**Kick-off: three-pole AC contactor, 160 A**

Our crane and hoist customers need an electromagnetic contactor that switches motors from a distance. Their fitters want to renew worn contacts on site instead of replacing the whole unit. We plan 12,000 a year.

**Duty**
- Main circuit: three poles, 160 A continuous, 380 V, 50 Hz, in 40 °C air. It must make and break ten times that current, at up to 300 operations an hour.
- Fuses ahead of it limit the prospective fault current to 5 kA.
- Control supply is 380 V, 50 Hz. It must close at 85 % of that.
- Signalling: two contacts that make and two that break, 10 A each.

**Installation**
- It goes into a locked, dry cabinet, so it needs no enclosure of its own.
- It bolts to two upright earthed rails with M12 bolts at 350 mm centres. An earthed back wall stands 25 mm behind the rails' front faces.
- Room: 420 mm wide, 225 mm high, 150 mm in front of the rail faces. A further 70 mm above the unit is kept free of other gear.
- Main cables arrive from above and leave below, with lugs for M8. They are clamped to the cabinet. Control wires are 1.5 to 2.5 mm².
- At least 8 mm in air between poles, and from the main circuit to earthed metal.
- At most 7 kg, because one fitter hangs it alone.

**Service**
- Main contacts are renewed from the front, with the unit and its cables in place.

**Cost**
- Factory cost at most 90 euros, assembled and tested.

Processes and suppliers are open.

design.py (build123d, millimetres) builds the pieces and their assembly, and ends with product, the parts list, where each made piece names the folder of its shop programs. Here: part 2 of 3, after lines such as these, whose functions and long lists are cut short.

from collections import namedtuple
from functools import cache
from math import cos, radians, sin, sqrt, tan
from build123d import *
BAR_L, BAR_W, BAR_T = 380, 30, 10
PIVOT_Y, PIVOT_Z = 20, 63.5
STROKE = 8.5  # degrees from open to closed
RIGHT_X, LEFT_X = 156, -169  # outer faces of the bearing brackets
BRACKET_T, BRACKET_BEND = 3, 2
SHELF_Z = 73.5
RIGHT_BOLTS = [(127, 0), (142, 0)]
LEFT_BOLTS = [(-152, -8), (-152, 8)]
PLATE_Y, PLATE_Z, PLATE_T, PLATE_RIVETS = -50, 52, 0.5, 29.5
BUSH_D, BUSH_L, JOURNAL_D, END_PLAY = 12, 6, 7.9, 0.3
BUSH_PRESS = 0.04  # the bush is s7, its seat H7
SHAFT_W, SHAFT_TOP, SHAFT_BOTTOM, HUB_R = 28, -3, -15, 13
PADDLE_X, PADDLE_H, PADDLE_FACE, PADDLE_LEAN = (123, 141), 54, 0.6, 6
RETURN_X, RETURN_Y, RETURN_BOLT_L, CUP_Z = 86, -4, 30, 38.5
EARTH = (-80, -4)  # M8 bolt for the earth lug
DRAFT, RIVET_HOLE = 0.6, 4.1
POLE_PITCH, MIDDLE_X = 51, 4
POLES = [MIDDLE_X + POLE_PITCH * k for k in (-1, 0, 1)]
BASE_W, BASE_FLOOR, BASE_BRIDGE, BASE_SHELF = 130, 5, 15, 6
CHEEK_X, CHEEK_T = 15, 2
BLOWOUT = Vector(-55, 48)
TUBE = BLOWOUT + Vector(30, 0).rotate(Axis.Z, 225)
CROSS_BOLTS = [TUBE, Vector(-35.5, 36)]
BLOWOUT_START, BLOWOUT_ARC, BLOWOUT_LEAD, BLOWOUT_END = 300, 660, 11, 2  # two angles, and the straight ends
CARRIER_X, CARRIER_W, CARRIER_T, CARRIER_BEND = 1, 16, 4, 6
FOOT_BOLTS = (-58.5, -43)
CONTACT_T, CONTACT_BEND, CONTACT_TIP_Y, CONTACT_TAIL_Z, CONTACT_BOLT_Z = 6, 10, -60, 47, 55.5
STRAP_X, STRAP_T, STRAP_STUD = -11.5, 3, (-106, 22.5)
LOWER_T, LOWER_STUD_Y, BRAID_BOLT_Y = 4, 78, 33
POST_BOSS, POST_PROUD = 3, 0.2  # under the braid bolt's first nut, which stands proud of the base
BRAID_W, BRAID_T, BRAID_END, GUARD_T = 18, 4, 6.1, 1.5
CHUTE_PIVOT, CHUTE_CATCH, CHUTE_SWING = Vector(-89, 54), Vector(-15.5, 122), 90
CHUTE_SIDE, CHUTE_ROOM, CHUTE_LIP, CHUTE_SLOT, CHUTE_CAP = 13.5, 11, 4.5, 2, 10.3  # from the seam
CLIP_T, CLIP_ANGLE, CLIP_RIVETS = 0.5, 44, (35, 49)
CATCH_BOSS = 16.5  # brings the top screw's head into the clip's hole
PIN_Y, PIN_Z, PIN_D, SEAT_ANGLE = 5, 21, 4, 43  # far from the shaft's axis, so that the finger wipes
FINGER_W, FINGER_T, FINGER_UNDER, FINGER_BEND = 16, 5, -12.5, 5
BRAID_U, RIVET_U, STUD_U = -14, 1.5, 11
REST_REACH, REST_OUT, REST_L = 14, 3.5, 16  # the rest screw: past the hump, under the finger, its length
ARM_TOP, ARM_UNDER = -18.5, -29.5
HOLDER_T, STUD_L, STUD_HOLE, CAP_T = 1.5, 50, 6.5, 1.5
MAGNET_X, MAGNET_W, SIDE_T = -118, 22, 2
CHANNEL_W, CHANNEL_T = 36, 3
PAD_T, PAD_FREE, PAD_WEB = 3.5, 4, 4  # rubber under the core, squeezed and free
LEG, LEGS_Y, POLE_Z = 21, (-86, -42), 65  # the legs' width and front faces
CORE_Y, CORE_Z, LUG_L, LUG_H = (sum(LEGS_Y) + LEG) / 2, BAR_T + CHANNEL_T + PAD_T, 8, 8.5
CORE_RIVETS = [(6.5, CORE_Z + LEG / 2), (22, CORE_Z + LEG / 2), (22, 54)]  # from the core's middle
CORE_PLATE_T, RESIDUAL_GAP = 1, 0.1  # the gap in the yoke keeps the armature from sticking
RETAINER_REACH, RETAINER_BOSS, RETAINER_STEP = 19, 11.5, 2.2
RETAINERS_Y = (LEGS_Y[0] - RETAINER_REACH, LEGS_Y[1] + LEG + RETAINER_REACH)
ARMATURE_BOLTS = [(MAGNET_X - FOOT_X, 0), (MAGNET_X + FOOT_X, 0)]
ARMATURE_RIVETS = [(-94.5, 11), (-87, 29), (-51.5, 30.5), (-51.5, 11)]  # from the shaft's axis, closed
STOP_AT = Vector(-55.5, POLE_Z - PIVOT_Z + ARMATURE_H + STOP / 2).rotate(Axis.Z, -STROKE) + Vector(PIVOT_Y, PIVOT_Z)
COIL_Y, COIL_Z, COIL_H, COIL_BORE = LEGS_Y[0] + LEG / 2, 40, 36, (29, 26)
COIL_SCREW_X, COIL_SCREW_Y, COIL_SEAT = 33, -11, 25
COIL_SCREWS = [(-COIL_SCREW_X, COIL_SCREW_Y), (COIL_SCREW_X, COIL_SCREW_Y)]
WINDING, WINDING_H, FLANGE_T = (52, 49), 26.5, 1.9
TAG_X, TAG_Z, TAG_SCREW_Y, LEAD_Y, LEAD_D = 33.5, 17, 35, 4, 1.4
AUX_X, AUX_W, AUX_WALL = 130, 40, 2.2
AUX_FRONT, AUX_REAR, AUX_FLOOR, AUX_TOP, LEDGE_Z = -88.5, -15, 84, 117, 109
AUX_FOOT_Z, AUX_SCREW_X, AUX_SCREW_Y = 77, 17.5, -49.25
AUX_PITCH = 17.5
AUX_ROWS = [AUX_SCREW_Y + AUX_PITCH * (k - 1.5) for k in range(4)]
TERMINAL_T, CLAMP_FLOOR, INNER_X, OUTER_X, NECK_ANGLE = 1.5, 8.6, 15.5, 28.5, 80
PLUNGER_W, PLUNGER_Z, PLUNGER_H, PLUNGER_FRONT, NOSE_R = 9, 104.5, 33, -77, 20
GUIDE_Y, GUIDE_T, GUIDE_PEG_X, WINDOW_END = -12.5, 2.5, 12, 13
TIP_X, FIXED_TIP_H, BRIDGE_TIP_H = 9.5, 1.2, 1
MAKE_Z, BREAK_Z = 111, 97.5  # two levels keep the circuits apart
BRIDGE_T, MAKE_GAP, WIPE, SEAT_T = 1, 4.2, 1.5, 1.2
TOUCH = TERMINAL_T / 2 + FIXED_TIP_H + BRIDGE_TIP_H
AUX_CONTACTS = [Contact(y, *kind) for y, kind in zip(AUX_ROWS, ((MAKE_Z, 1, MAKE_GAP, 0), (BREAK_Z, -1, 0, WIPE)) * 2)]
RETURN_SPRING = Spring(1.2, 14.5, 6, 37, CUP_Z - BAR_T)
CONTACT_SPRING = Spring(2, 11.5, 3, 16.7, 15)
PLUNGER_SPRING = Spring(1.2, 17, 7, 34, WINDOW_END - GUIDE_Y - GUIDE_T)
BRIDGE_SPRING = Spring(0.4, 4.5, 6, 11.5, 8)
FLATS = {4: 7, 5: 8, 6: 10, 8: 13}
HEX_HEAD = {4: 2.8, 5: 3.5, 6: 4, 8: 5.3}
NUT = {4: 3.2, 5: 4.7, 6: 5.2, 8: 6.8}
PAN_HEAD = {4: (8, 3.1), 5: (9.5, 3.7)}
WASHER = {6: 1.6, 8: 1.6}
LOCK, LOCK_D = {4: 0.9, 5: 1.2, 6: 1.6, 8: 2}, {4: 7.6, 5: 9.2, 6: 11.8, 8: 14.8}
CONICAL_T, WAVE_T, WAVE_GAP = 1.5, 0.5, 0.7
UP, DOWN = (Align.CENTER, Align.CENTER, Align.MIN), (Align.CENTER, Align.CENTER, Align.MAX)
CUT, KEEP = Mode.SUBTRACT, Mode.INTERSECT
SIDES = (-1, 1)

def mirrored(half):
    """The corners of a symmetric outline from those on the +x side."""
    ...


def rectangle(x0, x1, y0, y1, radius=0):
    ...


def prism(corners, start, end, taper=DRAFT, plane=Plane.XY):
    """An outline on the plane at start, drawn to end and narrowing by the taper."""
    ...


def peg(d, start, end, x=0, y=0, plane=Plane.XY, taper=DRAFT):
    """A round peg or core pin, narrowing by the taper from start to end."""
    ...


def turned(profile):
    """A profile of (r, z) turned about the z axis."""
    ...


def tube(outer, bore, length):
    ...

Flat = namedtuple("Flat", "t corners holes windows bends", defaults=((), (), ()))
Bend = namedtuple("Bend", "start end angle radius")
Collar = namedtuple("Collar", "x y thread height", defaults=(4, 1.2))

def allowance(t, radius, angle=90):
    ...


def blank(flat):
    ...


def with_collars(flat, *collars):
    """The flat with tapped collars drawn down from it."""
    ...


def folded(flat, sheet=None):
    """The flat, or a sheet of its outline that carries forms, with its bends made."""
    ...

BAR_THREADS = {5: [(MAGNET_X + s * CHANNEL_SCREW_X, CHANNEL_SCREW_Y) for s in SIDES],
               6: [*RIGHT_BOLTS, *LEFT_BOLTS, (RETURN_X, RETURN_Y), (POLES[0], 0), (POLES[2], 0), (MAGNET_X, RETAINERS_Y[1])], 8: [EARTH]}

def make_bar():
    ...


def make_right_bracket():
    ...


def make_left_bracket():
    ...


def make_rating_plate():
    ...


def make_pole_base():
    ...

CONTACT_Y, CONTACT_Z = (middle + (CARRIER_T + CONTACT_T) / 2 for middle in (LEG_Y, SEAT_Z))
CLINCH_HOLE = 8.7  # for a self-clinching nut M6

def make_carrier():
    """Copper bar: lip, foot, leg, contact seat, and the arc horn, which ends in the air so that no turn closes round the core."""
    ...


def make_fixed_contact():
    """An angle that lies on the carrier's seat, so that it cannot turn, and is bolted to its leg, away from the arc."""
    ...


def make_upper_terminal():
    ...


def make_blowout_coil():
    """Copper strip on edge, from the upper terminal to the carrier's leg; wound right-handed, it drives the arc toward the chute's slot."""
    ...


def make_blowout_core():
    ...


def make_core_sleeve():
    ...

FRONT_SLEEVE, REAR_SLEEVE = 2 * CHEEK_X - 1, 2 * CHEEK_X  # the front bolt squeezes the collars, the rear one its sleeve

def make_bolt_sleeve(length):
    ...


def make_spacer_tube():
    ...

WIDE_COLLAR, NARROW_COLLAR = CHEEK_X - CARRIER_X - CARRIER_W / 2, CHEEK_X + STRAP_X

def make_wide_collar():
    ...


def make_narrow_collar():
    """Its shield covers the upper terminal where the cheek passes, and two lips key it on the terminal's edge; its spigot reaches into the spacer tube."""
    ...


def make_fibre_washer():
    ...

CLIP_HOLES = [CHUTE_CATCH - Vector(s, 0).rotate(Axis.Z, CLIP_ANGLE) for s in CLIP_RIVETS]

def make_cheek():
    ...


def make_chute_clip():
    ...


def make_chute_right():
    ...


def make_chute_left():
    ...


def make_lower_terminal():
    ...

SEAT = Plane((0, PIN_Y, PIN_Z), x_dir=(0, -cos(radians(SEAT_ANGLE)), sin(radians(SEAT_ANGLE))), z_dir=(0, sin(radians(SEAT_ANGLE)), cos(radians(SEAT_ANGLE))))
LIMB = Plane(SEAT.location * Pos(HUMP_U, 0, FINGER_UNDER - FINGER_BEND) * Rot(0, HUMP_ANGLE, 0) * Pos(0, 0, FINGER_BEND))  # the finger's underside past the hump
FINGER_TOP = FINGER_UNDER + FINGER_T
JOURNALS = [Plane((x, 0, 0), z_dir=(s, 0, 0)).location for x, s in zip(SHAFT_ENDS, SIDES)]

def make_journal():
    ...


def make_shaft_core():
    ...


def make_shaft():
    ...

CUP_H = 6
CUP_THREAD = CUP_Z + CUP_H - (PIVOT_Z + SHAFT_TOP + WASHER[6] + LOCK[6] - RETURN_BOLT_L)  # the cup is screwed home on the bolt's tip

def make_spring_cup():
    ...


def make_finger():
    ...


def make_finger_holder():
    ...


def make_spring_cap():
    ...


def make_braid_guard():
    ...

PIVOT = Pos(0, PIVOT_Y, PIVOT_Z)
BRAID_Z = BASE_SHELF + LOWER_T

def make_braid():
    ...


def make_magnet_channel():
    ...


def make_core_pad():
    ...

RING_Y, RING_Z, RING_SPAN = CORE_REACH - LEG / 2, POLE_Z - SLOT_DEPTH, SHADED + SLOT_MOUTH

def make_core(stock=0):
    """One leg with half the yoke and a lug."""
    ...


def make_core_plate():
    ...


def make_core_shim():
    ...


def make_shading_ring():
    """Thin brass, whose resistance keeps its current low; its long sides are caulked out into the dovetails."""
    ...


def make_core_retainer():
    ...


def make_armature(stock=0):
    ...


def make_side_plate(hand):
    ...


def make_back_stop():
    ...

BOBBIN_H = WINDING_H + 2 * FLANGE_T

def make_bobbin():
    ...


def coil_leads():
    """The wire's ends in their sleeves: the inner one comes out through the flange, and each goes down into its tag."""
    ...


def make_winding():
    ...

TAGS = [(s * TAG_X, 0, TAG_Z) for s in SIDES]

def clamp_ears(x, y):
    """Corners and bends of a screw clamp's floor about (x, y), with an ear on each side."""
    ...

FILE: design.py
def coil_tag_flat():
    """Lies in the resin, clear of the winding; one hole anchors it, the other takes the wire's end."""
    ears, bends = clamp_ears(0, TAG_SCREW_Y)
    half = CLAMP_FLOOR / 2
    return Flat(TERMINAL_T, [(-half, 0, 2), (half, 0, 2), *ears], [(0, 20, 3), (0, LEAD_Y, LEAD_D + 0.1)], bends=bends)


def make_coil_tag():
    with BuildPart() as tag:
        add(folded(coil_tag_flat(), with_collars(coil_tag_flat(), Collar(0, TAG_SCREW_Y))))
    return tag.part


def wound_bobbin():
    """The room that the bobbin and its winding take in the resin."""
    with BuildPart() as room:
        with Locations(*[(0, 0, s * (BOBBIN_H - FLANGE_T) / 2) for s in SIDES]):
            Box(*WINDING, FLANGE_T)
        with BuildSketch():
            RectangleRounded(*WINDING, 9)
        extrude(amount=WINDING_H / 2, both=True)
        add(coil_leads())
        Box(*COIL_BORE, COIL_H, mode=CUT)
    return room.part


def make_coil_jacket():
    with BuildPart() as jacket:
        add(prism(mirrored([(29.5, -27.5, 12), (46, -6.5, 3), (46, 27.5, 2)]), 0, COIL_H + 4, 1))
        add(prism(mirrored([(50, -35), (50, 9), (25, 9, 1), (25, 35)]), COIL_H + 5, COIL_H, 1), mode=CUT)  # leaves a shoulder at each rear corner
        add(prism(rectangle(-21, 21, -25, -15.5, 1), COIL_H, COIL_H - 0.6, 0), mode=CUT)  # field for the coil's data
        add([prism(rectangle(s * 44 - 8, s * 44 + 8, -3, 8), COIL_H, COIL_H - 5, 1) for s in SIDES], mode=CUT)  # a recess before each shoulder
        with BuildSketch(Plane.XY.offset(COIL_H)):  # lead-in for the armature, notched at its corners
            Rectangle(COIL_BORE[0] + 2, COIL_BORE[1] + 2)
        extrude(amount=-1.2, taper=45, mode=CUT)
        with BuildSketch(Plane.XY.offset(COIL_H)):
            with GridLocations(COIL_BORE[0], COIL_BORE[1] - 2, 2, 2):
                Rectangle(7, 5)
        extrude(amount=-0.8, taper=1, mode=CUT)
        with Locations((0, 0, COIL_H / 2)):
            Box(*COIL_BORE, 2 * COIL_H, mode=CUT)
            add(wound_bobbin(), mode=CUT)
        with Locations(*TAGS):
            add(make_coil_tag(), mode=CUT)
        with Locations(*[(x, y, COIL_H) for x, y in COIL_SCREWS]):
            CounterBoreHole(2.25, 4.5, COIL_H - COIL_SEAT)
    return jacket.part


# ---------------------------------------------------------------- auxiliary block

TEETH_Y = [AUX_SCREW_Y + s * (4.5 + 1.5 * k) for s in SIDES for k in range(7)]


def serration():
    """Ridges across the pad, which key the housing's feet."""
    with BuildPart() as ridges:
        with BuildSketch(Plane.YZ):
            with Locations(*[(y, AUX_FOOT_Z) for y in TEETH_Y]):
                Polygon((-0.5, 0), (0.5, 0), (0, 0.5), align=None)
        extrude(amount=AUX_W / 2, both=True)
    return ridges.part


def make_aux_pad():
    with BuildPart() as pad:
        add(prism(rectangle(-AUX_W / 2 - 0.1, AUX_W / 2 + 0.1, AUX_SCREW_Y - 15, AUX_SCREW_Y + 15), SHELF_Z, AUX_FOOT_Z))
        add(serration())
        for s in SIDES:
            add(prism(rectangle(s * 23 - 8.5, s * 23 + 8.5, AUX_SCREW_Y - 3.6, AUX_SCREW_Y + 3.6, 3.5), AUX_FOOT_Z, SHELF_Z), mode=CUT)
    return pad.part


LEDGE_X = 27.5
BULGES = [(18.5, AUX_SCREW_Y - AUX_PITCH, 9, 87), (AUX_SCREW_X, AUX_SCREW_Y, 12.6, AUX_FLOOR), (18.5, AUX_SCREW_Y + AUX_PITCH, 9, 87)]  # x, y, d, bottom


FEET_Y = [AUX_SCREW_Y + s * 9 for s in SIDES]


@cache
def housing_outside():
    half = AUX_W / 2
    with BuildPart() as body:
        add(prism(rectangle(-half, half, AUX_FRONT, AUX_REAR, 1.5), AUX_TOP, AUX_FLOOR))
        add(prism(rectangle(-LEDGE_X, LEDGE_X, AUX_ROWS[0] - 3.5, AUX_ROWS[-1] + 3.5, 1), AUX_TOP, LEDGE_Z))
        add([peg(d, LEDGE_Z, bottom, s * x, y) for x, y, d, bottom in BULGES for s in SIDES])
        add([prism(rectangle(0.5 - half, half - 0.5, y - 5.8, y + 5.8), AUX_FLOOR, AUX_FOOT_Z) for y in FEET_Y])
        add(prism(mirrored([(8, PLUNGER_Z - 8, 7.9), (8.3, AUX_TOP)]), -AUX_FRONT - 1, -AUX_FRONT + 2, 0, Plane.XZ))  # round the plunger's pin
        add(serration(), mode=CUT)
    return body.part


def housing_side_cores():
    """The hole for the plunger's pin in front, and two for the spring guide's pegs behind."""
    return ([Pos(0, AUX_FRONT - 2, PLUNGER_Z) * Rot(-90, 0, 0) * peg(PLUNGER_W + 0.4, 0, AUX_WALL + 2.5)],
            [Pos(s * GUIDE_PEG_X, AUX_REAR, PLUNGER_Z) * Rot(90, 0, 0) * peg(4.2, 0, AUX_WALL + 0.5) for s in SIDES])


def make_aux_housing():
    inside, floor = AUX_W / 2 - AUX_WALL, AUX_FLOOR + AUX_WALL
    with BuildPart() as housing:
        add(housing_outside())
        add(prism(rectangle(-inside, inside, AUX_FRONT + AUX_WALL, AUX_REAR - AUX_WALL, 1), AUX_TOP, floor), mode=CUT)
        add([prism(rectangle(AUX_WALL - LEDGE_X, LEDGE_X - AUX_WALL, y - 5.7, y + 5.7, 1), AUX_TOP, LEDGE_Z + AUX_WALL) for _, y, _, _ in BULGES], mode=CUT)
        add([peg(d - 3.6, AUX_TOP, bottom + AUX_WALL, s * x, y) for x, y, d, bottom in BULGES for s in SIDES], mode=CUT)
        add([prism(rectangle(0.6 - inside, inside - 0.6, y - 3.5, y + 3.5, 1), floor, AUX_FOOT_Z + 2.5) for y in FEET_Y], mode=CUT)
        add([prism(rectangle(-30, 30, y - 0.9, y + 0.9), AUX_TOP, LEDGE_Z) for y in AUX_ROWS], mode=CUT)  # slots for the terminals
        add(prism(rectangle(-PLUNGER_W / 2 - 0.45, PLUNGER_W / 2 + 0.45, AUX_REAR - 5, AUX_REAR + 2), AUX_TOP, PLUNGER_Z - PLUNGER_H / 2 - 0.2), mode=CUT)
        add([core for cores in housing_side_cores() for core in cores], mode=CUT)
        with Locations(*[(s * AUX_SCREW_X, AUX_SCREW_Y, floor) for s in SIDES]):
            Hole(2.25, AUX_WALL)
    return housing.part


NOSE_Y = PIVOT_Y + PADDLE_FACE + ((PLUNGER_Z - PIVOT_Z) * sin(radians(PADDLE_LEAN)) - NOSE_R) / cos(radians(PADDLE_LEAN))  # its arc touches the paddle


def bridge_y(contact):
    """The face of a bridge that carries its tips."""
    return contact.row + contact.way * (TOUCH + contact.gap)


def window_ends(contact):
    """The end of a bridge's window that carries the bridge along, and the end that seats its spring."""
    return [bridge_y(contact) + contact.way * reach for reach in (-contact.lift, BRIDGE_T + SEAT_T + BRIDGE_SPRING.fitted)]


def plunger_windows():
    bridges = [rectangle(*sorted(window_ends(contact)), contact.z - 2.7, contact.z + 2.7) for contact in AUX_CONTACTS]
    return [rectangle(GUIDE_Y, WINDOW_END, PLUNGER_Z - 9.6, PLUNGER_Z + 9.6), *bridges]


def make_plunger():
    low, high, half = PLUNGER_Z - PLUNGER_H / 2, PLUNGER_Z + PLUNGER_H / 2, PLUNGER_W / 2
    nose = [(WINDOW_END + y, PLUNGER_Z + z, r) for z, y, r in mirrored([(0, 10.2, 10), (8, 7.8, 6), (16, 2.2, 1)])]
    pockets = [nose, rectangle(PLUNGER_FRONT + 2.5, GUIDE_Y - 2.5, BREAK_Z + 5, MAKE_Z - 5, 1),
               *[rectangle(PLUNGER_FRONT + 2.5, WINDOW_END, z, z + 2.3, 1) for z in (low + 2.3, high - 4.6)]]
    for front, rear in (AUX_CONTACTS[::2], AUX_CONTACTS[1::2]):
        ends = sorted([PLUNGER_FRONT, *window_ends(front), *window_ends(rear), GUIDE_Y])
        pockets += [rectangle(y0 + 2, y1 - 2, front.z - 2.7, front.z + 2.7, 0.8) for y0, y1 in zip(ends[::2], ends[1::2])]
    with BuildPart() as plunger:
        for s in SIDES:
            with BuildPart():
                add([prism(rectangle(PLUNGER_FRONT, NOSE_Y, low - 5, high + 5), 0, s * half), peg(2 * NOSE_R, 0, s * half, NOSE_Y, PLUNGER_Z)])
                add(prism(rectangle(PLUNGER_FRONT - 1, NOSE_Y + NOSE_R + 1, low, high), 0, s * half), mode=KEEP)
        add([prism(window, 0, s * half, -DRAFT) for window in plunger_windows() for s in SIDES], mode=CUT)
        add([prism(pocket, -half, half - 2.5) for pocket in pockets], mode=CUT)  # cored out from the side of the poles
        with Locations(Plane((PLUNGER_FRONT + 0.5, PLUNGER_Z, 0), z_dir=(-1, 0, 0))):
            Cylinder(half - 0.1, PLUNGER_FRONT - AUX_FRONT + 2.5, align=UP)
        add(prism(rectangle(AUX_FRONT + 0.5, PLUNGER_FRONT - 1, PLUNGER_Z - 1.6, PLUNGER_Z + 1.6, 1), -half, 1.8), mode=CUT)
        add(prism(rectangle(WINDOW_END - 2.5, WINDOW_END + 1, PLUNGER_Z - 6.5, PLUNGER_Z + 6.5, 1), -1.5, 1.5, 0))  # centres the spring
        with Locations(*[(window_ends(contact)[1], contact.z) for contact in AUX_CONTACTS]):
            Box(2, 3.2, 1.4)  # centre the bridge springs
    return plunger.part


def make_spring_guide():
    """Crosses the plunger's window: it seats the spring and keeps the plunger down."""
    stand = GUIDE_Y - AUX_REAR
    with BuildPart() as guide:
        add(prism(rectangle(-18, 18, -9.45, 9.45, 1), 0, GUIDE_T))
        add(peg(14, GUIDE_T, GUIDE_T + 2.5))
        add(peg(10, GUIDE_T + 2.5, GUIDE_T), mode=CUT)
        for s in SIDES:
            add(peg(7, 0, -stand - 0.1, s * GUIDE_PEG_X))
            add(peg(4, -stand, -stand - AUX_WALL, s * GUIDE_PEG_X))
            add(peg(3, GUIDE_T, -0.5, s * GUIDE_PEG_X), mode=CUT)
    return guide.part


NECK_Z, SCREW_REACH = 119, 6


def terminal_screw_at(x):
    return x, NECK_Z + allowance(TERMINAL_T, 1.2, NECK_ANGLE) + SCREW_REACH


def aux_terminal_flat(x, tip_z, tail=True):
    """Straddles the housing's wall; its clamp stands at x, and its tail is bent under the ledge after fitting."""
    hand, reach = (1 if x > 0 else -1), abs(x)
    neck, half = NECK_Z + allowance(TERMINAL_T, 1.2, NECK_ANGLE) / 2, CLAMP_FLOOR / 2
    ears, ear_bends = clamp_ears(*terminal_screw_at(x))
    shoulder = [(28, 112), (reach + half, 115)] if reach + half > 28 else [(28, AUX_TOP, 0.8), (reach + half, AUX_TOP)]
    upper, lower = (6, 10) if tip_z == MAKE_Z else (10, 6)  # it stands back from the other circuit's spring
    inside = [(upper, AUX_TOP, 0.8), (upper, MAKE_Z - 4, 1), (lower, BREAK_Z + 4, 1), (lower, 94, 0.8)]
    plate = [(reach - half, AUX_TOP), *inside, (17.2, 94, 0.8), (17.2, LEDGE_Z), (20.4, LEDGE_Z), (20.4, 106.5), (25, 100, 0.8), (28, 100, 0.8), *shoulder]
    corners = [(hand * u, *rest) for u, *rest in plate] + ears[::hand]
    tail_line = LEDGE_Z - 0.2 - allowance(TERMINAL_T, 1.2, 65) / 2
    tail_bend = Bend(*sorted([(hand * 28, tail_line), (hand * 20.4, tail_line)], reverse=True), 65, 1.2)
    bends = [Bend((x - half, neck), (x + half, neck), -NECK_ANGLE, 1.2), *ear_bends]
    return Flat(TERMINAL_T, corners, [(hand * TIP_X, tip_z, 2.1)], bends=bends + [tail_bend] * tail)


def make_aux_terminal(x, tip_z, tail=True):
    flat = aux_terminal_flat(x, tip_z, tail)
    with BuildPart() as terminal:
        add(folded(flat, with_collars(flat, Collar(*terminal_screw_at(x)))))
    return terminal.part


def clamp_plate_flat():
    return Flat(1, rectangle(-4.2, 4.2, -4.5, 4.5, 0.5), [(0, 0, 4.2)])


def make_clamp_plate():
    return blank(clamp_plate_flat())


def bridge_flat():
    waist = PLUNGER_W / 2 + 0.2
    corners = mirrored([(waist, -2.5), (waist, -3.5), (13, -3.5, 1.5), (13, 3.5, 1.5), (waist, 3.5), (waist, 2.5)])
    return Flat(BRIDGE_T, corners, [(0, 0, 2), (-TIP_X, 0, 2.1), (TIP_X, 0, 2.1)])


def make_bridge():
    return blank(bridge_flat())


def make_spring_seat():  # centres the spring on its bridge
    return turned([(0, -BRIDGE_T), (0.9, -BRIDGE_T), (0.95, 0), (2.5, 0), (2.5, SEAT_T), (1.75, SEAT_T), (1.7, SEAT_T + 0.7), (0, SEAT_T + 0.7)])


# ---------------------------------------------------------------- springs and standard parts

def make_spring(spring):
    return tube(spring.outer, spring.outer - 2 * spring.wire, spring.fitted)


def hexagon(d, height):
    flats = FLATS[d]
    with BuildPart() as head:
        with BuildSketch():
            RegularPolygon(flats / 2, 6, major_radius=False)
        extrude(amount=height)
        add(turned([(0, 0), (flats / 2, 0), (0.6 * flats, 0.07 * flats), (0.6 * flats, height - 0.07 * flats), (flats / 2, height), (0, height)]), mode=KEEP)
    return head.part


@cache
def make_bolt(d, length):
    with BuildPart() as bolt:
        add(hexagon(d, HEX_HEAD[d]))
        Cylinder(d / 2, length, align=DOWN)
    return bolt.part


@cache
def make_nut(d):
    with BuildPart() as nut:
        add(hexagon(d, NUT[d]))
        Hole(d / 2)
    return nut.part


@cache
def make_pan_screw(d, length):
    head, height = PAN_HEAD[d]
    with BuildPart() as screw:
        add(turned([(0, -length), (d / 2, -length), (d / 2, 0), (head / 2, 0), (head / 2, height, 0.55 * height), (0, height)]))
        with Locations((0, 0, height)):
            for turn in (0, 90):
                Box(d, 0.2 * d, d, rotation=(0, 0, turn), mode=CUT)
    return screw.part


def make_socket_screw(profile, flats):
    with BuildPart() as screw:
        add(turned(profile))
        with BuildSketch(Plane.XY.offset(profile[-1][1])):
            RegularPolygon(flats / 2, 6, major_radius=False)
        extrude(amount=-2, mode=CUT)
    return screw.part


def make_rest_screw():
    """ISO 4026, M5."""
    return make_socket_screw([(0, -REST_L), (1.9, -REST_L), (2.5, 0.6 - REST_L), (2.5, 0), (0, 0)], 2.5)


def make_clinch_nut():
    return turned([(3, -0.9), (CLINCH_HOLE / 2, -0.9), (CLINCH_HOLE / 2, 0), (5.5, 0), (5.5, 4), (3, 4)])


def make_cap_screw(length):
    """ISO 4762, M5."""
    return make_socket_screw([(0, -length), (2.5, -length), (2.5, 0), (4.25, 0), (4.25, 5), (0, 5)], 4)


@cache
def make_washer(d):
    return tube(2 * d, d + 0.4, WASHER[d])


@cache
def make_lock_washer(d):
    with BuildPart() as washer:
        add(tube(LOCK_D[d], d + 0.1, LOCK[d]))
        with Locations(Location((LOCK_D[d] / 2, 0, LOCK[d] / 2), (30, 0, 0))):
            Box(d + 2, 0.4, 4 * LOCK[d], mode=CUT)
    return washer.part


def make_conical_washer():
    """DIN 6796, M6, pressed flat."""
    return tube(14, 6.4, CONICAL_T)


def make_wave_washer():
    """DIN 137, M5."""
    return tube(10, 5.3, WAVE_T)


def make_flat_rivet(grip):
    half = [(2, grip / 2), (3.25, grip / 2), (3.25, grip / 2 + 1.3, 0.6), (0, grip / 2 + 1.3)]
    return turned([(r, -z, *rest) for r, z, *rest in reversed(half)] + half)


@cache
def make_rivet(d, grip):
    with BuildPart() as rivet:
        with BuildSketch(Plane.XZ):
            with BuildLine():
                Polyline((0.875 * d, 0), (d / 2, 0), (d / 2, -grip), (0.875 * d, -grip))
                RadiusArc((0.875 * d, -grip), (0, -grip - 0.6 * d), 0.94 * d)
                Line((0, -grip - 0.6 * d), (0, 0.6 * d))
                RadiusArc((0, 0.6 * d), (0.875 * d, 0), 0.94 * d)
            make_face()
        revolve(axis=Axis.Z)
    return rivet.part


def make_blind_rivet():
    grip = BRACKET_T + PLATE_T
    return turned([(1, 1.3), (2, 1.1), (3.15, 0.45), (3.15, 0), (1.5, 0), (1.5, -grip), (2.15, -grip), (2.15, -grip - 1.5), (1.6, -grip - 3), (0, -grip - 3), (0, 0), (1, 0)])


@cache
def make_tip(grip, head):
    return turned([(0, -grip - 0.4), (1.5, -grip - 0.4), (1.5, -grip), (1, -grip), (1, 0), (2, 0), (2, head, 0.6), (0, head)])


def make_bush():
    r = (BUSH_D + BUSH_PRESS) / 2
    return turned([(4, -BUSH_L), (r, -BUSH_L), (r, 0), (8, 0), (8, 2, 0.5), (4, 2, 0.5)])


def make_finger_pin():
    return turned(rectangle(0, PIN_D / 2, 0, 28))


# ---------------------------------------------------------------- places

def across(x, at=(0, 0), way=1):
    """A place whose z axis runs along the bar, or against it."""
    y, z = tuple(at)[:2]
    return Plane((x, y, z), x_dir=(0, 1, 0), z_dir=(way, 0, 0)).location


def facing(x, y, z, way):
    """A place whose z axis runs across the bar, to the rear (1) or the front (-1)."""
    return Plane((x, y, z), x_dir=(1, 0, 0), z_dir=(0, way, 0)).location


def under(x, y, z):
    return Location((x, y, z), (180, 0, 0))


def copies(piece, places, rise=0):
    return [place * Pos(0, 0, rise) * piece for place in places]


def aux_clamp(x, y):
    """The middle of an auxiliary clamp's floor."""
    return facing(AUX_X, y + TERMINAL_T / 2, 0, -1) * Pos(x, NECK_Z, -1.2) * Rot(-NECK_ANGLE, 0, 0) * Pos(0, SCREW_REACH, 1.2 + TERMINAL_T)


LIFT = 25 - WASHER[8] - BRAID_Z

if __name__ == "__main__":
    outer = CHEEK_X + CHEEK_T
    seats = [Pos(x, PIVOT_Y, PIVOT_Z) * SEAT.location for x in POLES]
    studs = [seat * Pos(STUD_U, 0, 0) for seat in seats]
    rests = [Pos(x, PIVOT_Y, PIVOT_Z) * LIMB.location * Pos(REST_REACH, 0, 0) for x in POLES]
    cap = FINGER_TOP + HOLDER_T + CONTACT_SPRING.fitted
    upper_guards = [seat * Pos(BRAID_U, 0, FINGER_TOP + BRAID_T) * Rot(0, 0, 90) for seat in seats]
    lower_guards = [Pos(x, BRAID_BOLT_Y, BRAID_Z + BRAID_T) for x in POLES]
    stud_heads = [across(x + STRAP_X, STRAP_STUD, -1) for x in POLES] + [Pos(x, LOWER_STUD_Y, BRAID_Z) for x in POLES]
    stud_nuts = [across(x + STRAP_X + STRAP_T, STRAP_STUD) for x in POLES] + [under(x, LOWER_STUD_Y, BASE_SHELF) for x in POLES]
    posts = [under(x, BRAID_BOLT_Y, -POST_BOSS) for x in POLES]
    contact_bolts = [facing(x + CARRIER_X, CONTACT_Y + CONTACT_T / 2, CONTACT_BOLT_Z, 1) for x in POLES]
    cross_nuts = [across(x + outer, at) for x in POLES for at in CROSS_BOLTS]
    pivot_nuts = [across(x + outer, CHUTE_PIVOT) for x in POLES]
    foot_bolts = [under(x + CARRIER_X, y, 0) for x in POLES for y in FOOT_BOLTS]
    bracket_bolts = [Pos(x, y, BAR_T + BRACKET_T) for x, y in RIGHT_BOLTS + LEFT_BOLTS]
    base_bolts = [Pos(x, 0, BASE_BRIDGE) for x in POLES[::2]]
    retainers = [Location((MAGNET_X, y, BAR_T + CHANNEL_T), (0, 0, turn)) for y, turn in zip(RETAINERS_Y, (0, 180))]
    core = Pos(MAGNET_X, CORE_Y, 0)
    core_halves = [core * Rot(0, 0, turn) * across(0) for turn in (180, 0)]
    coil = Pos(MAGNET_X, COIL_Y, COIL_Z)
    armature = across(MAGNET_X, (PIVOT_Y, PIVOT_Z)) * Rot(0, 0, -STROKE)
    armature_bolts = [PIVOT * Pos(x, y, SHAFT_TOP + SIDE_T) for x, y in ARMATURE_BOLTS]
    armature_nuts = [PIVOT * under(x, y, SHAFT_BOTTOM) for x, y in ARMATURE_BOLTS]
    stop_nut = across(MAGNET_X + CHANNEL_W / 2, STOP_AT)
    return_bolt = Pos(RETURN_X, RETURN_Y, PIVOT_Z + SHAFT_TOP)
    channel_screws = [Pos(x, y, BAR_T + CHANNEL_T) for x, y in BAR_THREADS[5]]
    coil_screws = [coil * Pos(x, y, COIL_SEAT) for x, y in COIL_SCREWS]
    catch_nuts = [across(x + CHUTE_CAP, CHUTE_CATCH) for x in POLES]
    earth = Pos(*EARTH, BAR_T)
    aux = Pos(AUX_X, 0, 0)
    aux_nuts = [under(AUX_X + s * AUX_SCREW_X, AUX_SCREW_Y, SHELF_Z - BRACKET_T) for s in SIDES]
    make_rows, break_rows = ([facing(AUX_X, y + TERMINAL_T / 2, 0, -1) for y in AUX_ROWS[k::2]] for k in (0, 1))
    clamps = [aux_clamp(s * x, y) for y, x in zip(AUX_ROWS, (INNER_X, OUTER_X) * 2) for s in SIDES]
    clamps += [coil * Pos(x, TAG_SCREW_Y, z + TERMINAL_T) for x, _, z in TAGS]
    fixed_tips = [facing(AUX_X + s * TIP_X, y + way * TERMINAL_T / 2, z, way) for y, z, way, *_ in AUX_CONTACTS for s in SIDES]
    bridges = [facing(AUX_X, bridge_y(contact), contact.z, contact.way) for contact in AUX_CONTACTS]

    assembly = Compound(children=[
        Pos(0, 0, 0) * make_bar(),  # Bar-1
        *copies(make_washer(8), [earth, earth * Pos(0, 0, WASHER[8])]),  # Earth washer
        *copies(make_lock_washer(8), [earth], 2 * WASHER[8]),  # Earth lock washer-1
        *copies(make_bolt(8, 14), [earth], 2 * WASHER[8] + LOCK[8]),  # Earth bolt-1
        across(RIGHT_X - BRACKET_T) * make_right_bracket(),  # Right bracket-1
        across(LEFT_X) * make_left_bracket(),  # Left bracket-1
        *copies(make_bush(), [across(RIGHT_X, (PIVOT_Y, PIVOT_Z)), across(LEFT_X, (PIVOT_Y, PIVOT_Z), -1)]),  # Bush
        *copies(make_bolt(6, 12), bracket_bolts, LOCK[6]),  # Bracket bolt
        *copies(make_lock_washer(6), bracket_bolts),  # Bracket lock washer
        across(RIGHT_X, (PLATE_Y, PLATE_Z)) * make_rating_plate(),  # Rating plate-1
        *copies(make_blind_rivet(), [across(RIGHT_X + PLATE_T, (PLATE_Y + s * PLATE_RIVETS / 2, PLATE_Z)) for s in SIDES]),  # Plate rivet
        Pos(MIDDLE_X, 0, 0) * make_pole_base(),  # Pole base-1
        *copies(make_bolt(6, 16), base_bolts, WASHER[6] + LOCK[6]),  # Base bolt
        *copies(make_lock_washer(6), base_bolts, WASHER[6]),  # Base lock washer
        *copies(make_washer(6), base_bolts),  # Base washer
        *copies(make_carrier(), [Pos(x + CARRIER_X, 0, 0) for x in POLES]),  # Carrier
        *copies(make_bolt(6, 16), foot_bolts, WASHER[6] + LOCK[6]),  # Foot bolt
        *copies(make_lock_washer(6), foot_bolts, WASHER[6]),  # Foot lock washer
        *copies(make_washer(6), foot_bolts),  # Foot washer
        *copies(make_fixed_contact(), [Pos(x + CARRIER_X, 0, 0) for x in POLES]),  # Fixed contact
        *copies(make_bolt(6, 16), contact_bolts, CONICAL_T),  # Contact bolt
        *copies(make_conical_washer(), contact_bolts),  # Contact washer
        *copies(make_clinch_nut(), [bolt * under(0, 0, -CONTACT_T - CARRIER_T) for bolt in contact_bolts]),  # Contact nut
        *copies(make_upper_terminal(), [across(x + STRAP_X) for x in POLES]),  # Upper terminal
        *copies(make_blowout_coil(), [across(x + STRAP_X + STRAP_T, BLOWOUT) * Rot(0, 0, BLOWOUT_START) for x in POLES]),  # Blowout coil
        *copies(make_blowout_core(), [across(x, BLOWOUT) for x in POLES]),  # Blowout core
        *copies(make_core_sleeve(), [across(x - CHEEK_X, BLOWOUT) for x in POLES]),  # Core sleeve
        *copies(make_spacer_tube(), [across(x + CARRIER_X - CARRIER_W / 2, TUBE) for x in POLES]),  # Spacer tube
        *copies(make_fibre_washer(), [across(x + STRAP_X + STRAP_T, TUBE) for x in POLES]),  # Fibre washer
        *copies(make_narrow_collar(), [across(x + STRAP_X, TUBE) for x in POLES]),  # Narrow collar
        *copies(make_wide_collar(), [across(x + CHEEK_X - WIDE_COLLAR, TUBE) for x in POLES]),  # Wide collar
        *copies(make_bolt_sleeve(FRONT_SLEEVE), cross_nuts[::2], -outer - CHEEK_X),  # Front sleeve
        *copies(make_bolt_sleeve(REAR_SLEEVE), cross_nuts[1::2], -outer - CHEEK_X),  # Bolt sleeve
        *copies(make_cheek(), [across(x + side) for x in POLES for side in (-outer, CHEEK_X)]),  # Cheek
        *copies(make_bolt(5, 40), [across(x - outer, at, -1) for x in POLES for at in CROSS_BOLTS]),  # Cross bolt
        *copies(make_lock_washer(5), cross_nuts),  # Cross lock washer
        *copies(make_nut(5), cross_nuts, LOCK[5]),  # Cross nut
        *copies(make_chute_clip(), [across(x - outer - CLIP_T, CHUTE_CATCH) * Rot(0, 0, CLIP_ANGLE) for x in POLES]),  # Chute clip
        *copies(make_rivet(2, CHEEK_T + CLIP_T), [across(x - CHEEK_X, at) for x in POLES for at in CLIP_HOLES]),  # Clip rivet
        *copies(make_chute_right(), [across(x) for x in POLES]),  # Chute right
        *copies(make_chute_left(), [across(x) for x in POLES]),  # Chute left
        *copies(make_bolt(5, 40), [across(x - outer, CHUTE_PIVOT, -1) for x in POLES]),  # Pivot screw
        *copies(make_wave_washer(), pivot_nuts),  # Pivot washer
        *copies(make_nut(5), pivot_nuts, WAVE_GAP),  # Pivot nut
        *copies(make_cap_screw(35), [across(x - CATCH_BOSS, CHUTE_CATCH, -1) for x in POLES]),  # Catch screw
        *copies(make_lock_washer(5), catch_nuts),  # Catch lock washer
        *copies(make_nut(5), catch_nuts, LOCK[5]),  # Catch nut
        *copies(make_lower_terminal(), [Pos(x, 0, BASE_SHELF) for x in POLES]),  # Lower terminal
        *copies(make_bolt(8, 25), stud_heads, WASHER[8]),  # Terminal bolt
        *copies(make_washer(8), stud_heads + stud_nuts),  # Terminal washer
        *copies(make_lock_washer(8), stud_nuts, WASHER[8]),  # Terminal lock washer
        *copies(make_nut(8), stud_nuts, WASHER[8] + LOCK[8]),  # Terminal nut
        PIVOT * make_shaft(),  # Shaft-1
        PIVOT * make_shaft_core(),  # Shaft core-1
        *copies(make_journal(), [PIVOT * place for place in JOURNALS]),  # Journal
        *copies(make_finger(), seats, FINGER_UNDER),  # Finger
        *copies(make_finger_holder(), seats, FINGER_TOP),  # Finger holder
        *copies(make_finger_pin(), [across(x - 14, (PIVOT_Y + PIN_Y, PIVOT_Z + PIN_Z)) for x in POLES]),  # Finger pin
        *copies(make_rivet(4, FINGER_T + HOLDER_T), [seat * Pos(RIVET_U, 0, FINGER_TOP + HOLDER_T) for seat in seats]),  # Finger rivet
        *copies(make_rest_screw(), rests, REST_L - REST_OUT),  # Rest screw
        *copies(make_nut(5), rests, FINGER_T + HOLDER_T),  # Rest nut
        *copies(make_bolt(4, STUD_L), [stud * under(0, 0, ARM_UNDER) for stud in studs]),  # Spring stud
        *copies(make_lock_washer(4), studs, ARM_TOP),  # Stud lock washer
        *copies(make_nut(4), studs, ARM_TOP + LOCK[4]),  # Stud nut
        *copies(make_spring(CONTACT_SPRING), studs, FINGER_TOP + HOLDER_T),  # Contact spring
        *copies(make_spring_cap(), studs, cap),  # Spring cap
        *copies(make_nut(4), studs, cap + CAP_T),  # Spring nut
        *copies(make_lock_washer(4), studs, cap + CAP_T + NUT[4]),  # Spring lock washer
        *copies(make_nut(4), studs, cap + CAP_T + NUT[4] + LOCK[4]),  # Spring lock nut
        *copies(make_braid(), [Pos(x, 0, 0) for x in POLES]),  # Braid
        *copies(make_braid_guard(), upper_guards + lower_guards),  # Braid guard
        *copies(make_lock_washer(5), upper_guards, GUARD_T),  # Finger lock washer
        *copies(make_pan_screw(5, 12), upper_guards, GUARD_T + LOCK[5]),  # Braid screw
        *copies(make_bolt(6, 30), posts, WASHER[6] + LOCK[6]),  # Braid bolt
        *copies(make_lock_washer(6), posts, WASHER[6]),  # Post lock washer
        *copies(make_washer(6), posts),  # Post washer
        *copies(make_nut(6), [Pos(x, BRAID_BOLT_Y, BASE_SHELF - NUT[6]) for x in POLES]),  # Post nut
        *copies(make_conical_washer(), lower_guards, GUARD_T),  # Braid washer
        *copies(make_nut(6), lower_guards, GUARD_T + CONICAL_T),  # Braid nut
        Pos(RETURN_X, RETURN_Y, BAR_T) * make_spring(RETURN_SPRING),  # Return spring-1
        Pos(RETURN_X, RETURN_Y, BAR_T + LOCK[6]) * make_bolt(6, 10),  # Seat bolt-1
        Pos(RETURN_X, RETURN_Y, BAR_T) * make_lock_washer(6),  # Seat lock washer-1
        Pos(RETURN_X, RETURN_Y, CUP_Z) * make_spring_cup(),  # Spring cup-1

        *copies(make_bolt(6, RETURN_BOLT_L), [return_bolt], WASHER[6] + LOCK[6]),  # Return bolt-1
        *copies(make_lock_washer(6), [return_bolt], WASHER[6]),  # Return lock washer-1
        return_bolt * make_washer(6),  # Return washer-1
        Pos(MAGNET_X, 0, BAR_T) * make_magnet_channel(),  # Magnet channel-1
        *copies(make_cap_screw(12), channel_screws, LOCK[5]),  # Channel screw
        *copies(make_lock_washer(5), channel_screws),  # Channel lock washer
        *copies(make_core_pad(), [core], CORE_Z - PAD_T),  # Core pad-1
        *copies(make_core(), core_halves),  # Core
        *copies(make_core_plate(), core_halves, MAGNET_W / 2),  # Core plate
        facing(MAGNET_X, CORE_Y - RESIDUAL_GAP / 2, CORE_Z + LEG / 2, 1) * make_core_shim(),  # Core shim-1
        *copies(make_flat_rivet(MAGNET_W + 2 * CORE_PLATE_T), [half * Pos(y, z) for half in core_halves for y, z in CORE_RIVETS]),  # Core rivet
        *copies(make_shading_ring(), [core * Pos(0, s * RING_Y, RING_Z) for s in SIDES]),  # Shading ring
        *copies(make_core_retainer(), retainers),  # Core retainer
        *copies(make_washer(6), retainers, RETAINER_BOSS),  # Retainer washer
        *copies(make_lock_washer(6), retainers, RETAINER_BOSS + WASHER[6]),  # Retainer lock washer
        *copies(make_bolt(6, 20), retainers[:1], RETAINER_BOSS + WASHER[6] + LOCK[6]),  # Front retainer bolt-1
        *copies(make_bolt(6, 25), retainers[1:], RETAINER_BOSS + WASHER[6] + LOCK[6]),  # Rear retainer bolt-1
        coil * make_coil_jacket(),  # Coil jacket-1
        *copies(make_bobbin(), [coil], COIL_H / 2),  # Bobbin-1
        *copies(make_winding(), [coil], COIL_H / 2),  # Winding-1
        *copies(make_coil_tag(), [coil * Pos(tag) for tag in TAGS]),  # Coil tag
        *copies(make_pan_screw(4, 30), coil_screws, LOCK[4]),  # Coil screw
        *copies(make_lock_washer(4), coil_screws),  # Coil lock washer
        armature * make_armature(),  # Armature-1
        across(MAGNET_X + MAGNET_W / 2 - SIDE_T, (PIVOT_Y, PIVOT_Z)) * make_side_plate(1),  # Side plate right-1
        across(MAGNET_X - MAGNET_W / 2, (PIVOT_Y, PIVOT_Z)) * make_side_plate(-1),  # Side plate left-1
        *copies(make_flat_rivet(MAGNET_W), [armature * Pos(x, y) for x, y in ARMATURE_RIVETS]),  # Armature rivet
        *copies(make_bolt(6, 25), armature_bolts, LOCK[6]),  # Armature bolt
        *copies(make_lock_washer(6), armature_bolts),  # Armature lock washer
        *copies(make_washer(6), armature_nuts),  # Armature washer
        *copies(make_nut(6), armature_nuts, WASHER[6]),  # Armature nut
        across(MAGNET_X, STOP_AT) * Rot(0, 0, -STROKE) * make_back_stop(),  # Back stop-1
        across(MAGNET_X - CHANNEL_W / 2, STOP_AT, -1) * make_bolt(6, 45),  # Stop bolt-1
        stop_nut * make_lock_washer(6),  # Stop lock washer-1
        *copies(make_nut(6), [stop_nut], LOCK[6]),  # Stop nut-1
        aux * make_aux_pad(),  # Aux pad-1
        aux * make_aux_housing(),  # Aux housing-1
        *copies(make_pan_screw(4, 20), [aux * Pos(s * AUX_SCREW_X, AUX_SCREW_Y, AUX_FLOOR + AUX_WALL) for s in SIDES]),  # Aux screw
        *copies(make_lock_washer(4), aux_nuts),  # Aux lock washer
        *copies(make_nut(4), aux_nuts, LOCK[4]),  # Aux nut
        across(AUX_X) * make_plunger(),  # Plunger-1
        facing(AUX_X, GUIDE_Y, PLUNGER_Z, 1) * make_spring_guide(),  # Spring guide-1
        facing(AUX_X, GUIDE_Y + GUIDE_T, PLUNGER_Z, 1) * make_spring(PLUNGER_SPRING),  # Plunger spring-1
        *copies(make_aux_terminal(-INNER_X, MAKE_Z), make_rows),  # Make terminal left
        *copies(make_aux_terminal(INNER_X, MAKE_Z), make_rows),  # Make terminal right
        *copies(make_aux_terminal(-OUTER_X, BREAK_Z), break_rows),  # Break terminal left
        *copies(make_aux_terminal(OUTER_X, BREAK_Z), break_rows),  # Break terminal right
        *copies(make_tip(TERMINAL_T, FIXED_TIP_H), fixed_tips),  # Fixed tip
        *copies(make_clamp_plate(), clamps),  # Clamp plate
        *copies(make_pan_screw(4, 6), clamps, 1),  # Clamp screw
        *copies(make_bridge(), bridges),  # Bridge
        *copies(make_tip(BRIDGE_T, BRIDGE_TIP_H), [bridge * under(s * TIP_X, 0, 0) for bridge in bridges for s in SIDES]),  # Bridge tip
        *copies(make_spring_seat(), bridges, BRIDGE_T),  # Spring seat
        *copies(make_spring(BRIDGE_SPRING), bridges, BRIDGE_T + SEAT_T),  # Bridge spring
    ])
    assembly.move(Pos(0, 0, LIFT))

    def made(material, finish, *names, **more):
        return {name: {"folder": name.lower().replace(" ", "_"), "material": material, "finish": finish, **more} for name in names}

    def bought(what, *names, finish="#a8924e metal", **more):
        return {name: {"bought": what, "finish": finish, **more} for name in names}

    def lock_washers(d, *names):
        return bought(f"spring lock washer M{d}, DIN 127 B, {d + 0.1} x {LOCK_D[d]} x {LOCK[d]}", *names, material="zinc steel")

    def thread(d, pitch, x, y, z0, z1):
        return [{"male": False, "d": d, "pitch": pitch, "from": [x, y, z0], "to": [x, y, z1]}]

    def at(x, y, z):
        return [x, y, z + LIFT]

    def spot(place):
        return at(*place.position)

    def c(name, *numbers):
        return [f"{name}-{n}" for n in numbers or (1,)]

    def each(count, *names):
        return [f"{name}-{n + 1}" for name in names for n in range(count)]

    def put(names, way=(0, 0, 1), travel=60, **more):
        return {"put": [names] if isinstance(names, str) else names, "from": list(way), "travel": travel, **more}

    def group(name, steps):
        return {"group": name, "steps": steps}

    ZINC, TIN, CREAM = "zinc steel", "tin", "#d9dcb4 plastic"
    ABOVE, BELOW, RIGHT, LEFT, REAR, FRONT = (0, 0, 1), (0, 0, -1), (1, 0, 0), (-1, 0, 0), (0, 1, 0), (0, -1, 0)
    OFF_SEAT, UNDER_SEAT, OFF_LIMB, OFF_CLAMP = tuple(SEAT.z_dir), tuple(-SEAT.z_dir), tuple(LIMB.z_dir), tuple(Plane(clamps[0]).z_dir)
    THREE = (1, 2, 3)
    TERMINALS = [f"{kind} terminal {side}-{n}" for n in (1, 2) for kind in ("Make", "Break") for side in ("left", "right")]
    BRIDGES = ["make 1", "break 1", "make 2", "break 2"]
    swing = radians(PADDLE_LEAN - STROKE)
    plunger_travel = NOSE_Y - PIVOT_Y - (PADDLE_FACE * cos(radians(PADDLE_LEAN)) + (PLUNGER_Z - PIVOT_Z) * sin(swing) - NOSE_R) / cos(swing)

    def pole_steps(n):
        two = (2 * n - 1, 2 * n)
        return [
            group(f"left cheek {n}", [put(c("Cheek", two[0])), put(c("Chute clip", n), LEFT), put(c("Clip rivet", *two), LEFT)]),
            group(f"pole {n}", [
                put(c("Carrier", n)), {"put": c("Contact nut", n), "path": [[0, -5, 0], [30, 0, 0]]},
                put(c("Spacer tube", n), FRONT), put(c("Blowout coil", n), LEFT), put(c("Upper terminal", n), LEFT),
                put(c("Fixed contact", n)), put(c("Contact washer", n), REAR), put(c("Contact bolt", n), REAR), put(c("Fibre washer", n), FRONT),
                put(c("Core sleeve", n) + c("Front sleeve", n) + c("Bolt sleeve", n), RIGHT), put(c("Blowout core", n), RIGHT),
                put(c("Narrow collar", n), LEFT), put(c("Wide collar", n), RIGHT), put(f"@left cheek {n}", LEFT), put(c("Cheek", two[1]), RIGHT),
                put(c("Cross bolt", *two), LEFT), put(c("Cross lock washer", *two), RIGHT), put(c("Cross nut", *two), RIGHT),
                put(c("Terminal washer", n), LEFT), put(c("Terminal bolt", n), LEFT), put(c("Terminal washer", n + 6), RIGHT),
                put(c("Terminal lock washer", n), RIGHT), put(c("Terminal nut", n), RIGHT)]),
            put(f"@pole {n}", ABOVE, 100), *[put(c(name, *two), BELOW) for name in ("Foot washer", "Foot lock washer", "Foot bolt")]]

    def finger_steps(n):
        return [
            put(c("Spring stud", n), UNDER_SEAT, 80), put(c("Stud lock washer", n), OFF_SEAT), put(c("Stud nut", n), OFF_SEAT),
            group(f"finger {n}", [
                put(c("Finger", n)), put(c("Finger holder", n), ABOVE), put(c("Finger rivet", n), OFF_SEAT), put(c("Finger pin", n), RIGHT),
                put(c("Rest screw", n), OFF_LIMB), put(c("Rest nut", n), OFF_LIMB)]),
            put(f"@finger {n}", OFF_SEAT, 100),
            *[put(c(name, n), OFF_SEAT) for name in ("Contact spring", "Spring cap", "Spring nut", "Spring lock washer", "Spring lock nut")]]

    def braid_steps(n):
        """Terminal, braid and guard are squeezed between two nuts, with no plastic in the stack."""
        return [
            put(c("Braid", n), REAR, 70), *[put(c(name, n), OFF_SEAT) for name in ("Braid guard", "Finger lock washer", "Braid screw")],
            *[put(c(name, n), BELOW) for name in ("Post washer", "Post lock washer", "Braid bolt")],
            *[{"put": copy, "path": [[0, 0, rise], [POLE_PITCH / 2, 0, 0], [0, 60, 0]]}
              for copy, rise in ((c("Braid guard", n + 3), 15), (c("Braid washer", n), 12), (c("Braid nut", n), 12))]]

    def chute_steps(n):
        return [
            group(f"chute {n}", [
                put(c("Chute left", n)), put(c("Chute right", n), RIGHT), put(c("Catch screw", n), LEFT), put(c("Catch lock washer", n), RIGHT),
                put(c("Catch nut", n), RIGHT), put(c("Pivot screw", n), LEFT)]),
            {"put": [f"@chute {n}"], "path": [[0, 0, 6.6], [0, -63, 77]]},
            *[{"put": c(name, n), "path": [[7, 0, 0], [0, -50, 0]]} for name in ("Pivot washer", "Pivot nut")]]

    def bridge_steps(n):
        """A bridge goes through its window lying flat, and is then turned upright."""
        contact = AUX_CONTACTS[n - 1]
        edge = at(AUX_X, bridge_y(contact) + contact.way * BRIDGE_T, contact.z - 2.5)
        return [
            group(f"bridge {n}", [put(c("Bridge", n)), put(c("Bridge tip", 2 * n - 1, 2 * n), (0, -contact.way, 0))]),
            {"put": [f"@bridge {n}"], "turn": {"at": edge, "axis": [-contact.way, 0, 0], "angle": 90}, "path": [[0, 0, 1.6], [40, 0, 0]]},
            {"put": c("Spring seat", n), "path": [[0, 1.6 * contact.way, 0], [30, 0, 0]]}, put(c("Bridge spring", n), RIGHT)]

    def terminal_steps(n):
        return [
            group(f"terminal {n}", [put(TERMINALS[n - 1]), put(c("Fixed tip", n), REAR if n in (1, 2, 5, 6) else FRONT)]), put(f"@terminal {n}")]

    product = {
        "name": "Three-pole AC contactor, 160 A",
        "yearly": 12000,
        "pieces": {
            **made("mild steel S235", ZINC, "Bar"),
            **made("mild steel S235", "steel", "Shaft core"),
            **made("steel DC01", ZINC, "Right bracket", "Left bracket", "Magnet channel", "Cheek", "Finger holder", "Side plate right", "Side plate left", "Core plate"),
            **made("steel DC01", "#a8924e metal", "Clamp plate"),
            **made("stainless spring steel 301", "stainless steel", "Chute clip", flexible=True),
            **made("aluminium 1050-H14", "black paint", "Rating plate"),
            **made("copper ETP", TIN, "Carrier", "Upper terminal", "Lower terminal", "Spacer tube", "Blowout coil"),
            **made("copper ETP", "silver", "Fixed contact", "Finger"),
            **made("copper ETP", "copper", "Braid guard"),
            **made("brass C260", "brass", "Shading ring", set=True),
            **made("brass C260", "brass", "Core shim"),
            **made("copper winding", "copper", "Winding"),
            **made("brass C260", "nickel", "Coil tag", "Bridge"),
            **made("brass C260", "nickel", "Make terminal left", "Make terminal right", "Break terminal left", "Break terminal right", set=True),
            **made("cold-heading steel C10C", ZINC, "Blowout core", "Journal", "Spring cap"),
            **made("electrical steel M400-50A", "steel", "Core", "Armature"),
            **made("spring steel", ZINC, "Return spring", "Contact spring", "Plunger spring", "Bridge spring"),
            **made("BMC", "#cfd0c4 plastic", "Pole base"),
            **made("BMC", "#7d8082 plastic", "Chute right", "Chute left"),
            **made("BMC", "#8a3420 plastic", "Shaft", threads=thread(6, 1, RETURN_X, RETURN_Y - PIVOT_Y, SHAFT_BOTTOM, SHAFT_TOP)),
            **made("cast epoxy", "black plastic", "Coil jacket"),
            **made("bakelite", "black plastic", "Bobbin"),
            **made("PA6 V0", CREAM, "Aux housing", "Plunger", "Spring guide", "Spring seat", "Aux pad"),
            **made("PA6", CREAM, "Core retainer", "Back stop"),
            **made("PA6", "white plastic", "Spring cup", threads=thread(6, 1, 0, 0, CUP_H, CUP_H - CUP_THREAD)),
            **made("PBT-GF30 V0", "white plastic", "Narrow collar", "Wide collar"),
            **made("filament-wound GRP", "#b5a85a plastic", "Bolt sleeve", "Front sleeve"),
            **made("filament-wound GRP", "#666d62 plastic", "Core sleeve"),
            **made("vulcanised fibre", "#b5a85a plastic", "Fibre washer"),
            **made("rubber NBR", "black rubber", "Core pad"),
            **bought("flat copper braid 50 mm2 with pressed ends", "Braid", finish="copper", material="woven copper wire", grams=58),
            **bought("flanged sintered bush ISO 2795, 8 x 12 x 8, flange 16 x 2", "Bush", finish="steel", material="sintered steel, oil-soaked"),
            **bought("blind rivet 3 x 8, dome, aluminium, grip 3.5 to 5", "Plate rivet", finish="aluminium", material="aluminium", set=True),
            **bought("silver contact rivet 4 x 1.2, shank 2 x 2.5, 12 A", "Fixed tip", finish="silver", material="silver-nickel on copper", set=True),
            **bought("silver contact rivet 4 x 1, shank 2 x 2, 10 A", "Bridge tip", finish="silver", material="silver-nickel on copper", set=True),
            **bought("ISO2338 4x28", "Finger pin", finish="steel"),
            **bought("solid steel rivet 4 x 26, flat head 6.5 x 1.3", "Armature rivet", finish="steel", material="mild steel", set=True),
            **bought("solid steel rivet 4 x 28, flat head 6.5 x 1.3", "Core rivet", finish="steel", material="mild steel", set=True),
            **bought("RIVET 4x6.5", "Finger rivet", finish="steel"),
            **bought("RIVET 2x2.5", "Clip rivet", finish="steel"),
            **bought("ISO4017 M8x25", "Terminal bolt"),
            **bought("ISO4017 M8x14", "Earth bolt"),
            **bought("ISO4017 M6x10", "Seat bolt"),
            **bought("ISO4017 M6x12", "Bracket bolt"),
            **bought("ISO4017 M6x16", "Base bolt", "Foot bolt", "Contact bolt"),
            **bought("ISO4017 M6x20", "Front retainer bolt"),
            **bought("ISO4017 M6x25", "Armature bolt", "Rear retainer bolt"),
            **bought("ISO4017 M6x30", "Return bolt", "Braid bolt"),
            **bought("ISO4017 M6x45", "Stop bolt"),
            **bought("ISO4026 M5x16", "Rest screw"),
            **bought("ISO4017 M5x40", "Cross bolt", "Pivot screw"),
            **bought("ISO4017 M4x50", "Spring stud"),
            **bought("ISO7045 M5x12", "Braid screw"),
            **bought("ISO7045 M4x30", "Coil screw"),
            **bought("ISO7045 M4x20", "Aux screw"),
            **bought("ISO7045 M4x6", "Clamp screw"),
            **bought("ISO4762 M5x35", "Catch screw", finish=ZINC),
            **bought("ISO4762 M5x12", "Channel screw"),
            **bought("ISO4032 M8", "Terminal nut"),
            **bought("ISO4032 M6", "Braid nut", "Post nut", "Armature nut", "Stop nut"),
            **bought("ISO4032 M5", "Cross nut", "Catch nut", "Rest nut"),
            **bought("all-metal self-locking nut M5, 8 across flats", "Pivot nut", material="zinc steel", threads=thread(5, 0.8, 0, 0, 0, NUT[5])),
            **bought("CLINCH M6", "Contact nut"),
            **bought("ISO4032 M4", "Aux nut", "Stud nut", "Spring nut", "Spring lock nut"),
            **bought("ISO7089 M8", "Terminal washer", "Earth washer"),
            **bought("ISO7089 M6", "Base washer", "Foot washer", "Post washer", "Return washer", "Retainer washer", "Armature washer"),
            **bought("conical spring washer M6, DIN 6796, 6.4 x 14 x 1.5", "Braid washer", "Contact washer", material="zinc steel"),
            **bought("DIN137 M5", "Pivot washer"),
            **lock_washers(8, "Terminal lock washer", "Earth lock washer"),
            **lock_washers(6, "Bracket lock washer", "Post lock washer", "Seat lock washer", "Armature lock washer", "Stop lock washer",
                           "Base lock washer", "Foot lock washer", "Return lock washer", "Retainer lock washer"),
            **lock_washers(5, "Cross lock washer", "Catch lock washer", "Finger lock washer", "Channel lock washer"),
            **lock_washers(4, "Stud lock washer", "Spring lock washer", "Coil lock washer", "Aux lock washer"),
        },
        "bodies": {
            "frame": ["Bar-1"],
            "shaft": [*each(1, "Shaft", "Shaft core", "Spring cup", "Return bolt", "Return washer", "Return lock washer"),
                      *each(1, "Armature", "Side plate right", "Side plate left"), *each(4, "Armature rivet"),
                      *each(2, "Journal", "Armature bolt", "Armature lock washer", "Armature washer", "Armature nut"),
                      *each(3, "Spring stud", "Stud lock washer", "Stud nut", "Spring cap", "Spring nut", "Spring lock washer", "Spring lock nut")],
            **{f"finger {n}": [f"{name}-{n}" for name in ("Finger", "Finger holder", "Finger rivet", "Finger pin", "Rest screw", "Rest nut", "Braid guard", "Finger lock washer", "Braid screw")] for n in THREE},
            **{f"chute {n}": [f"{name}-{n}" for name in ("Chute right", "Chute left", "Catch screw", "Catch lock washer", "Catch nut")] for n in THREE},
            "plunger": ["Plunger-1"],
            **{name: c("Bridge", n) + c("Bridge tip", 2 * n - 1, 2 * n) + c("Spring seat", n) for n, name in enumerate(BRIDGES, 1)},
        },
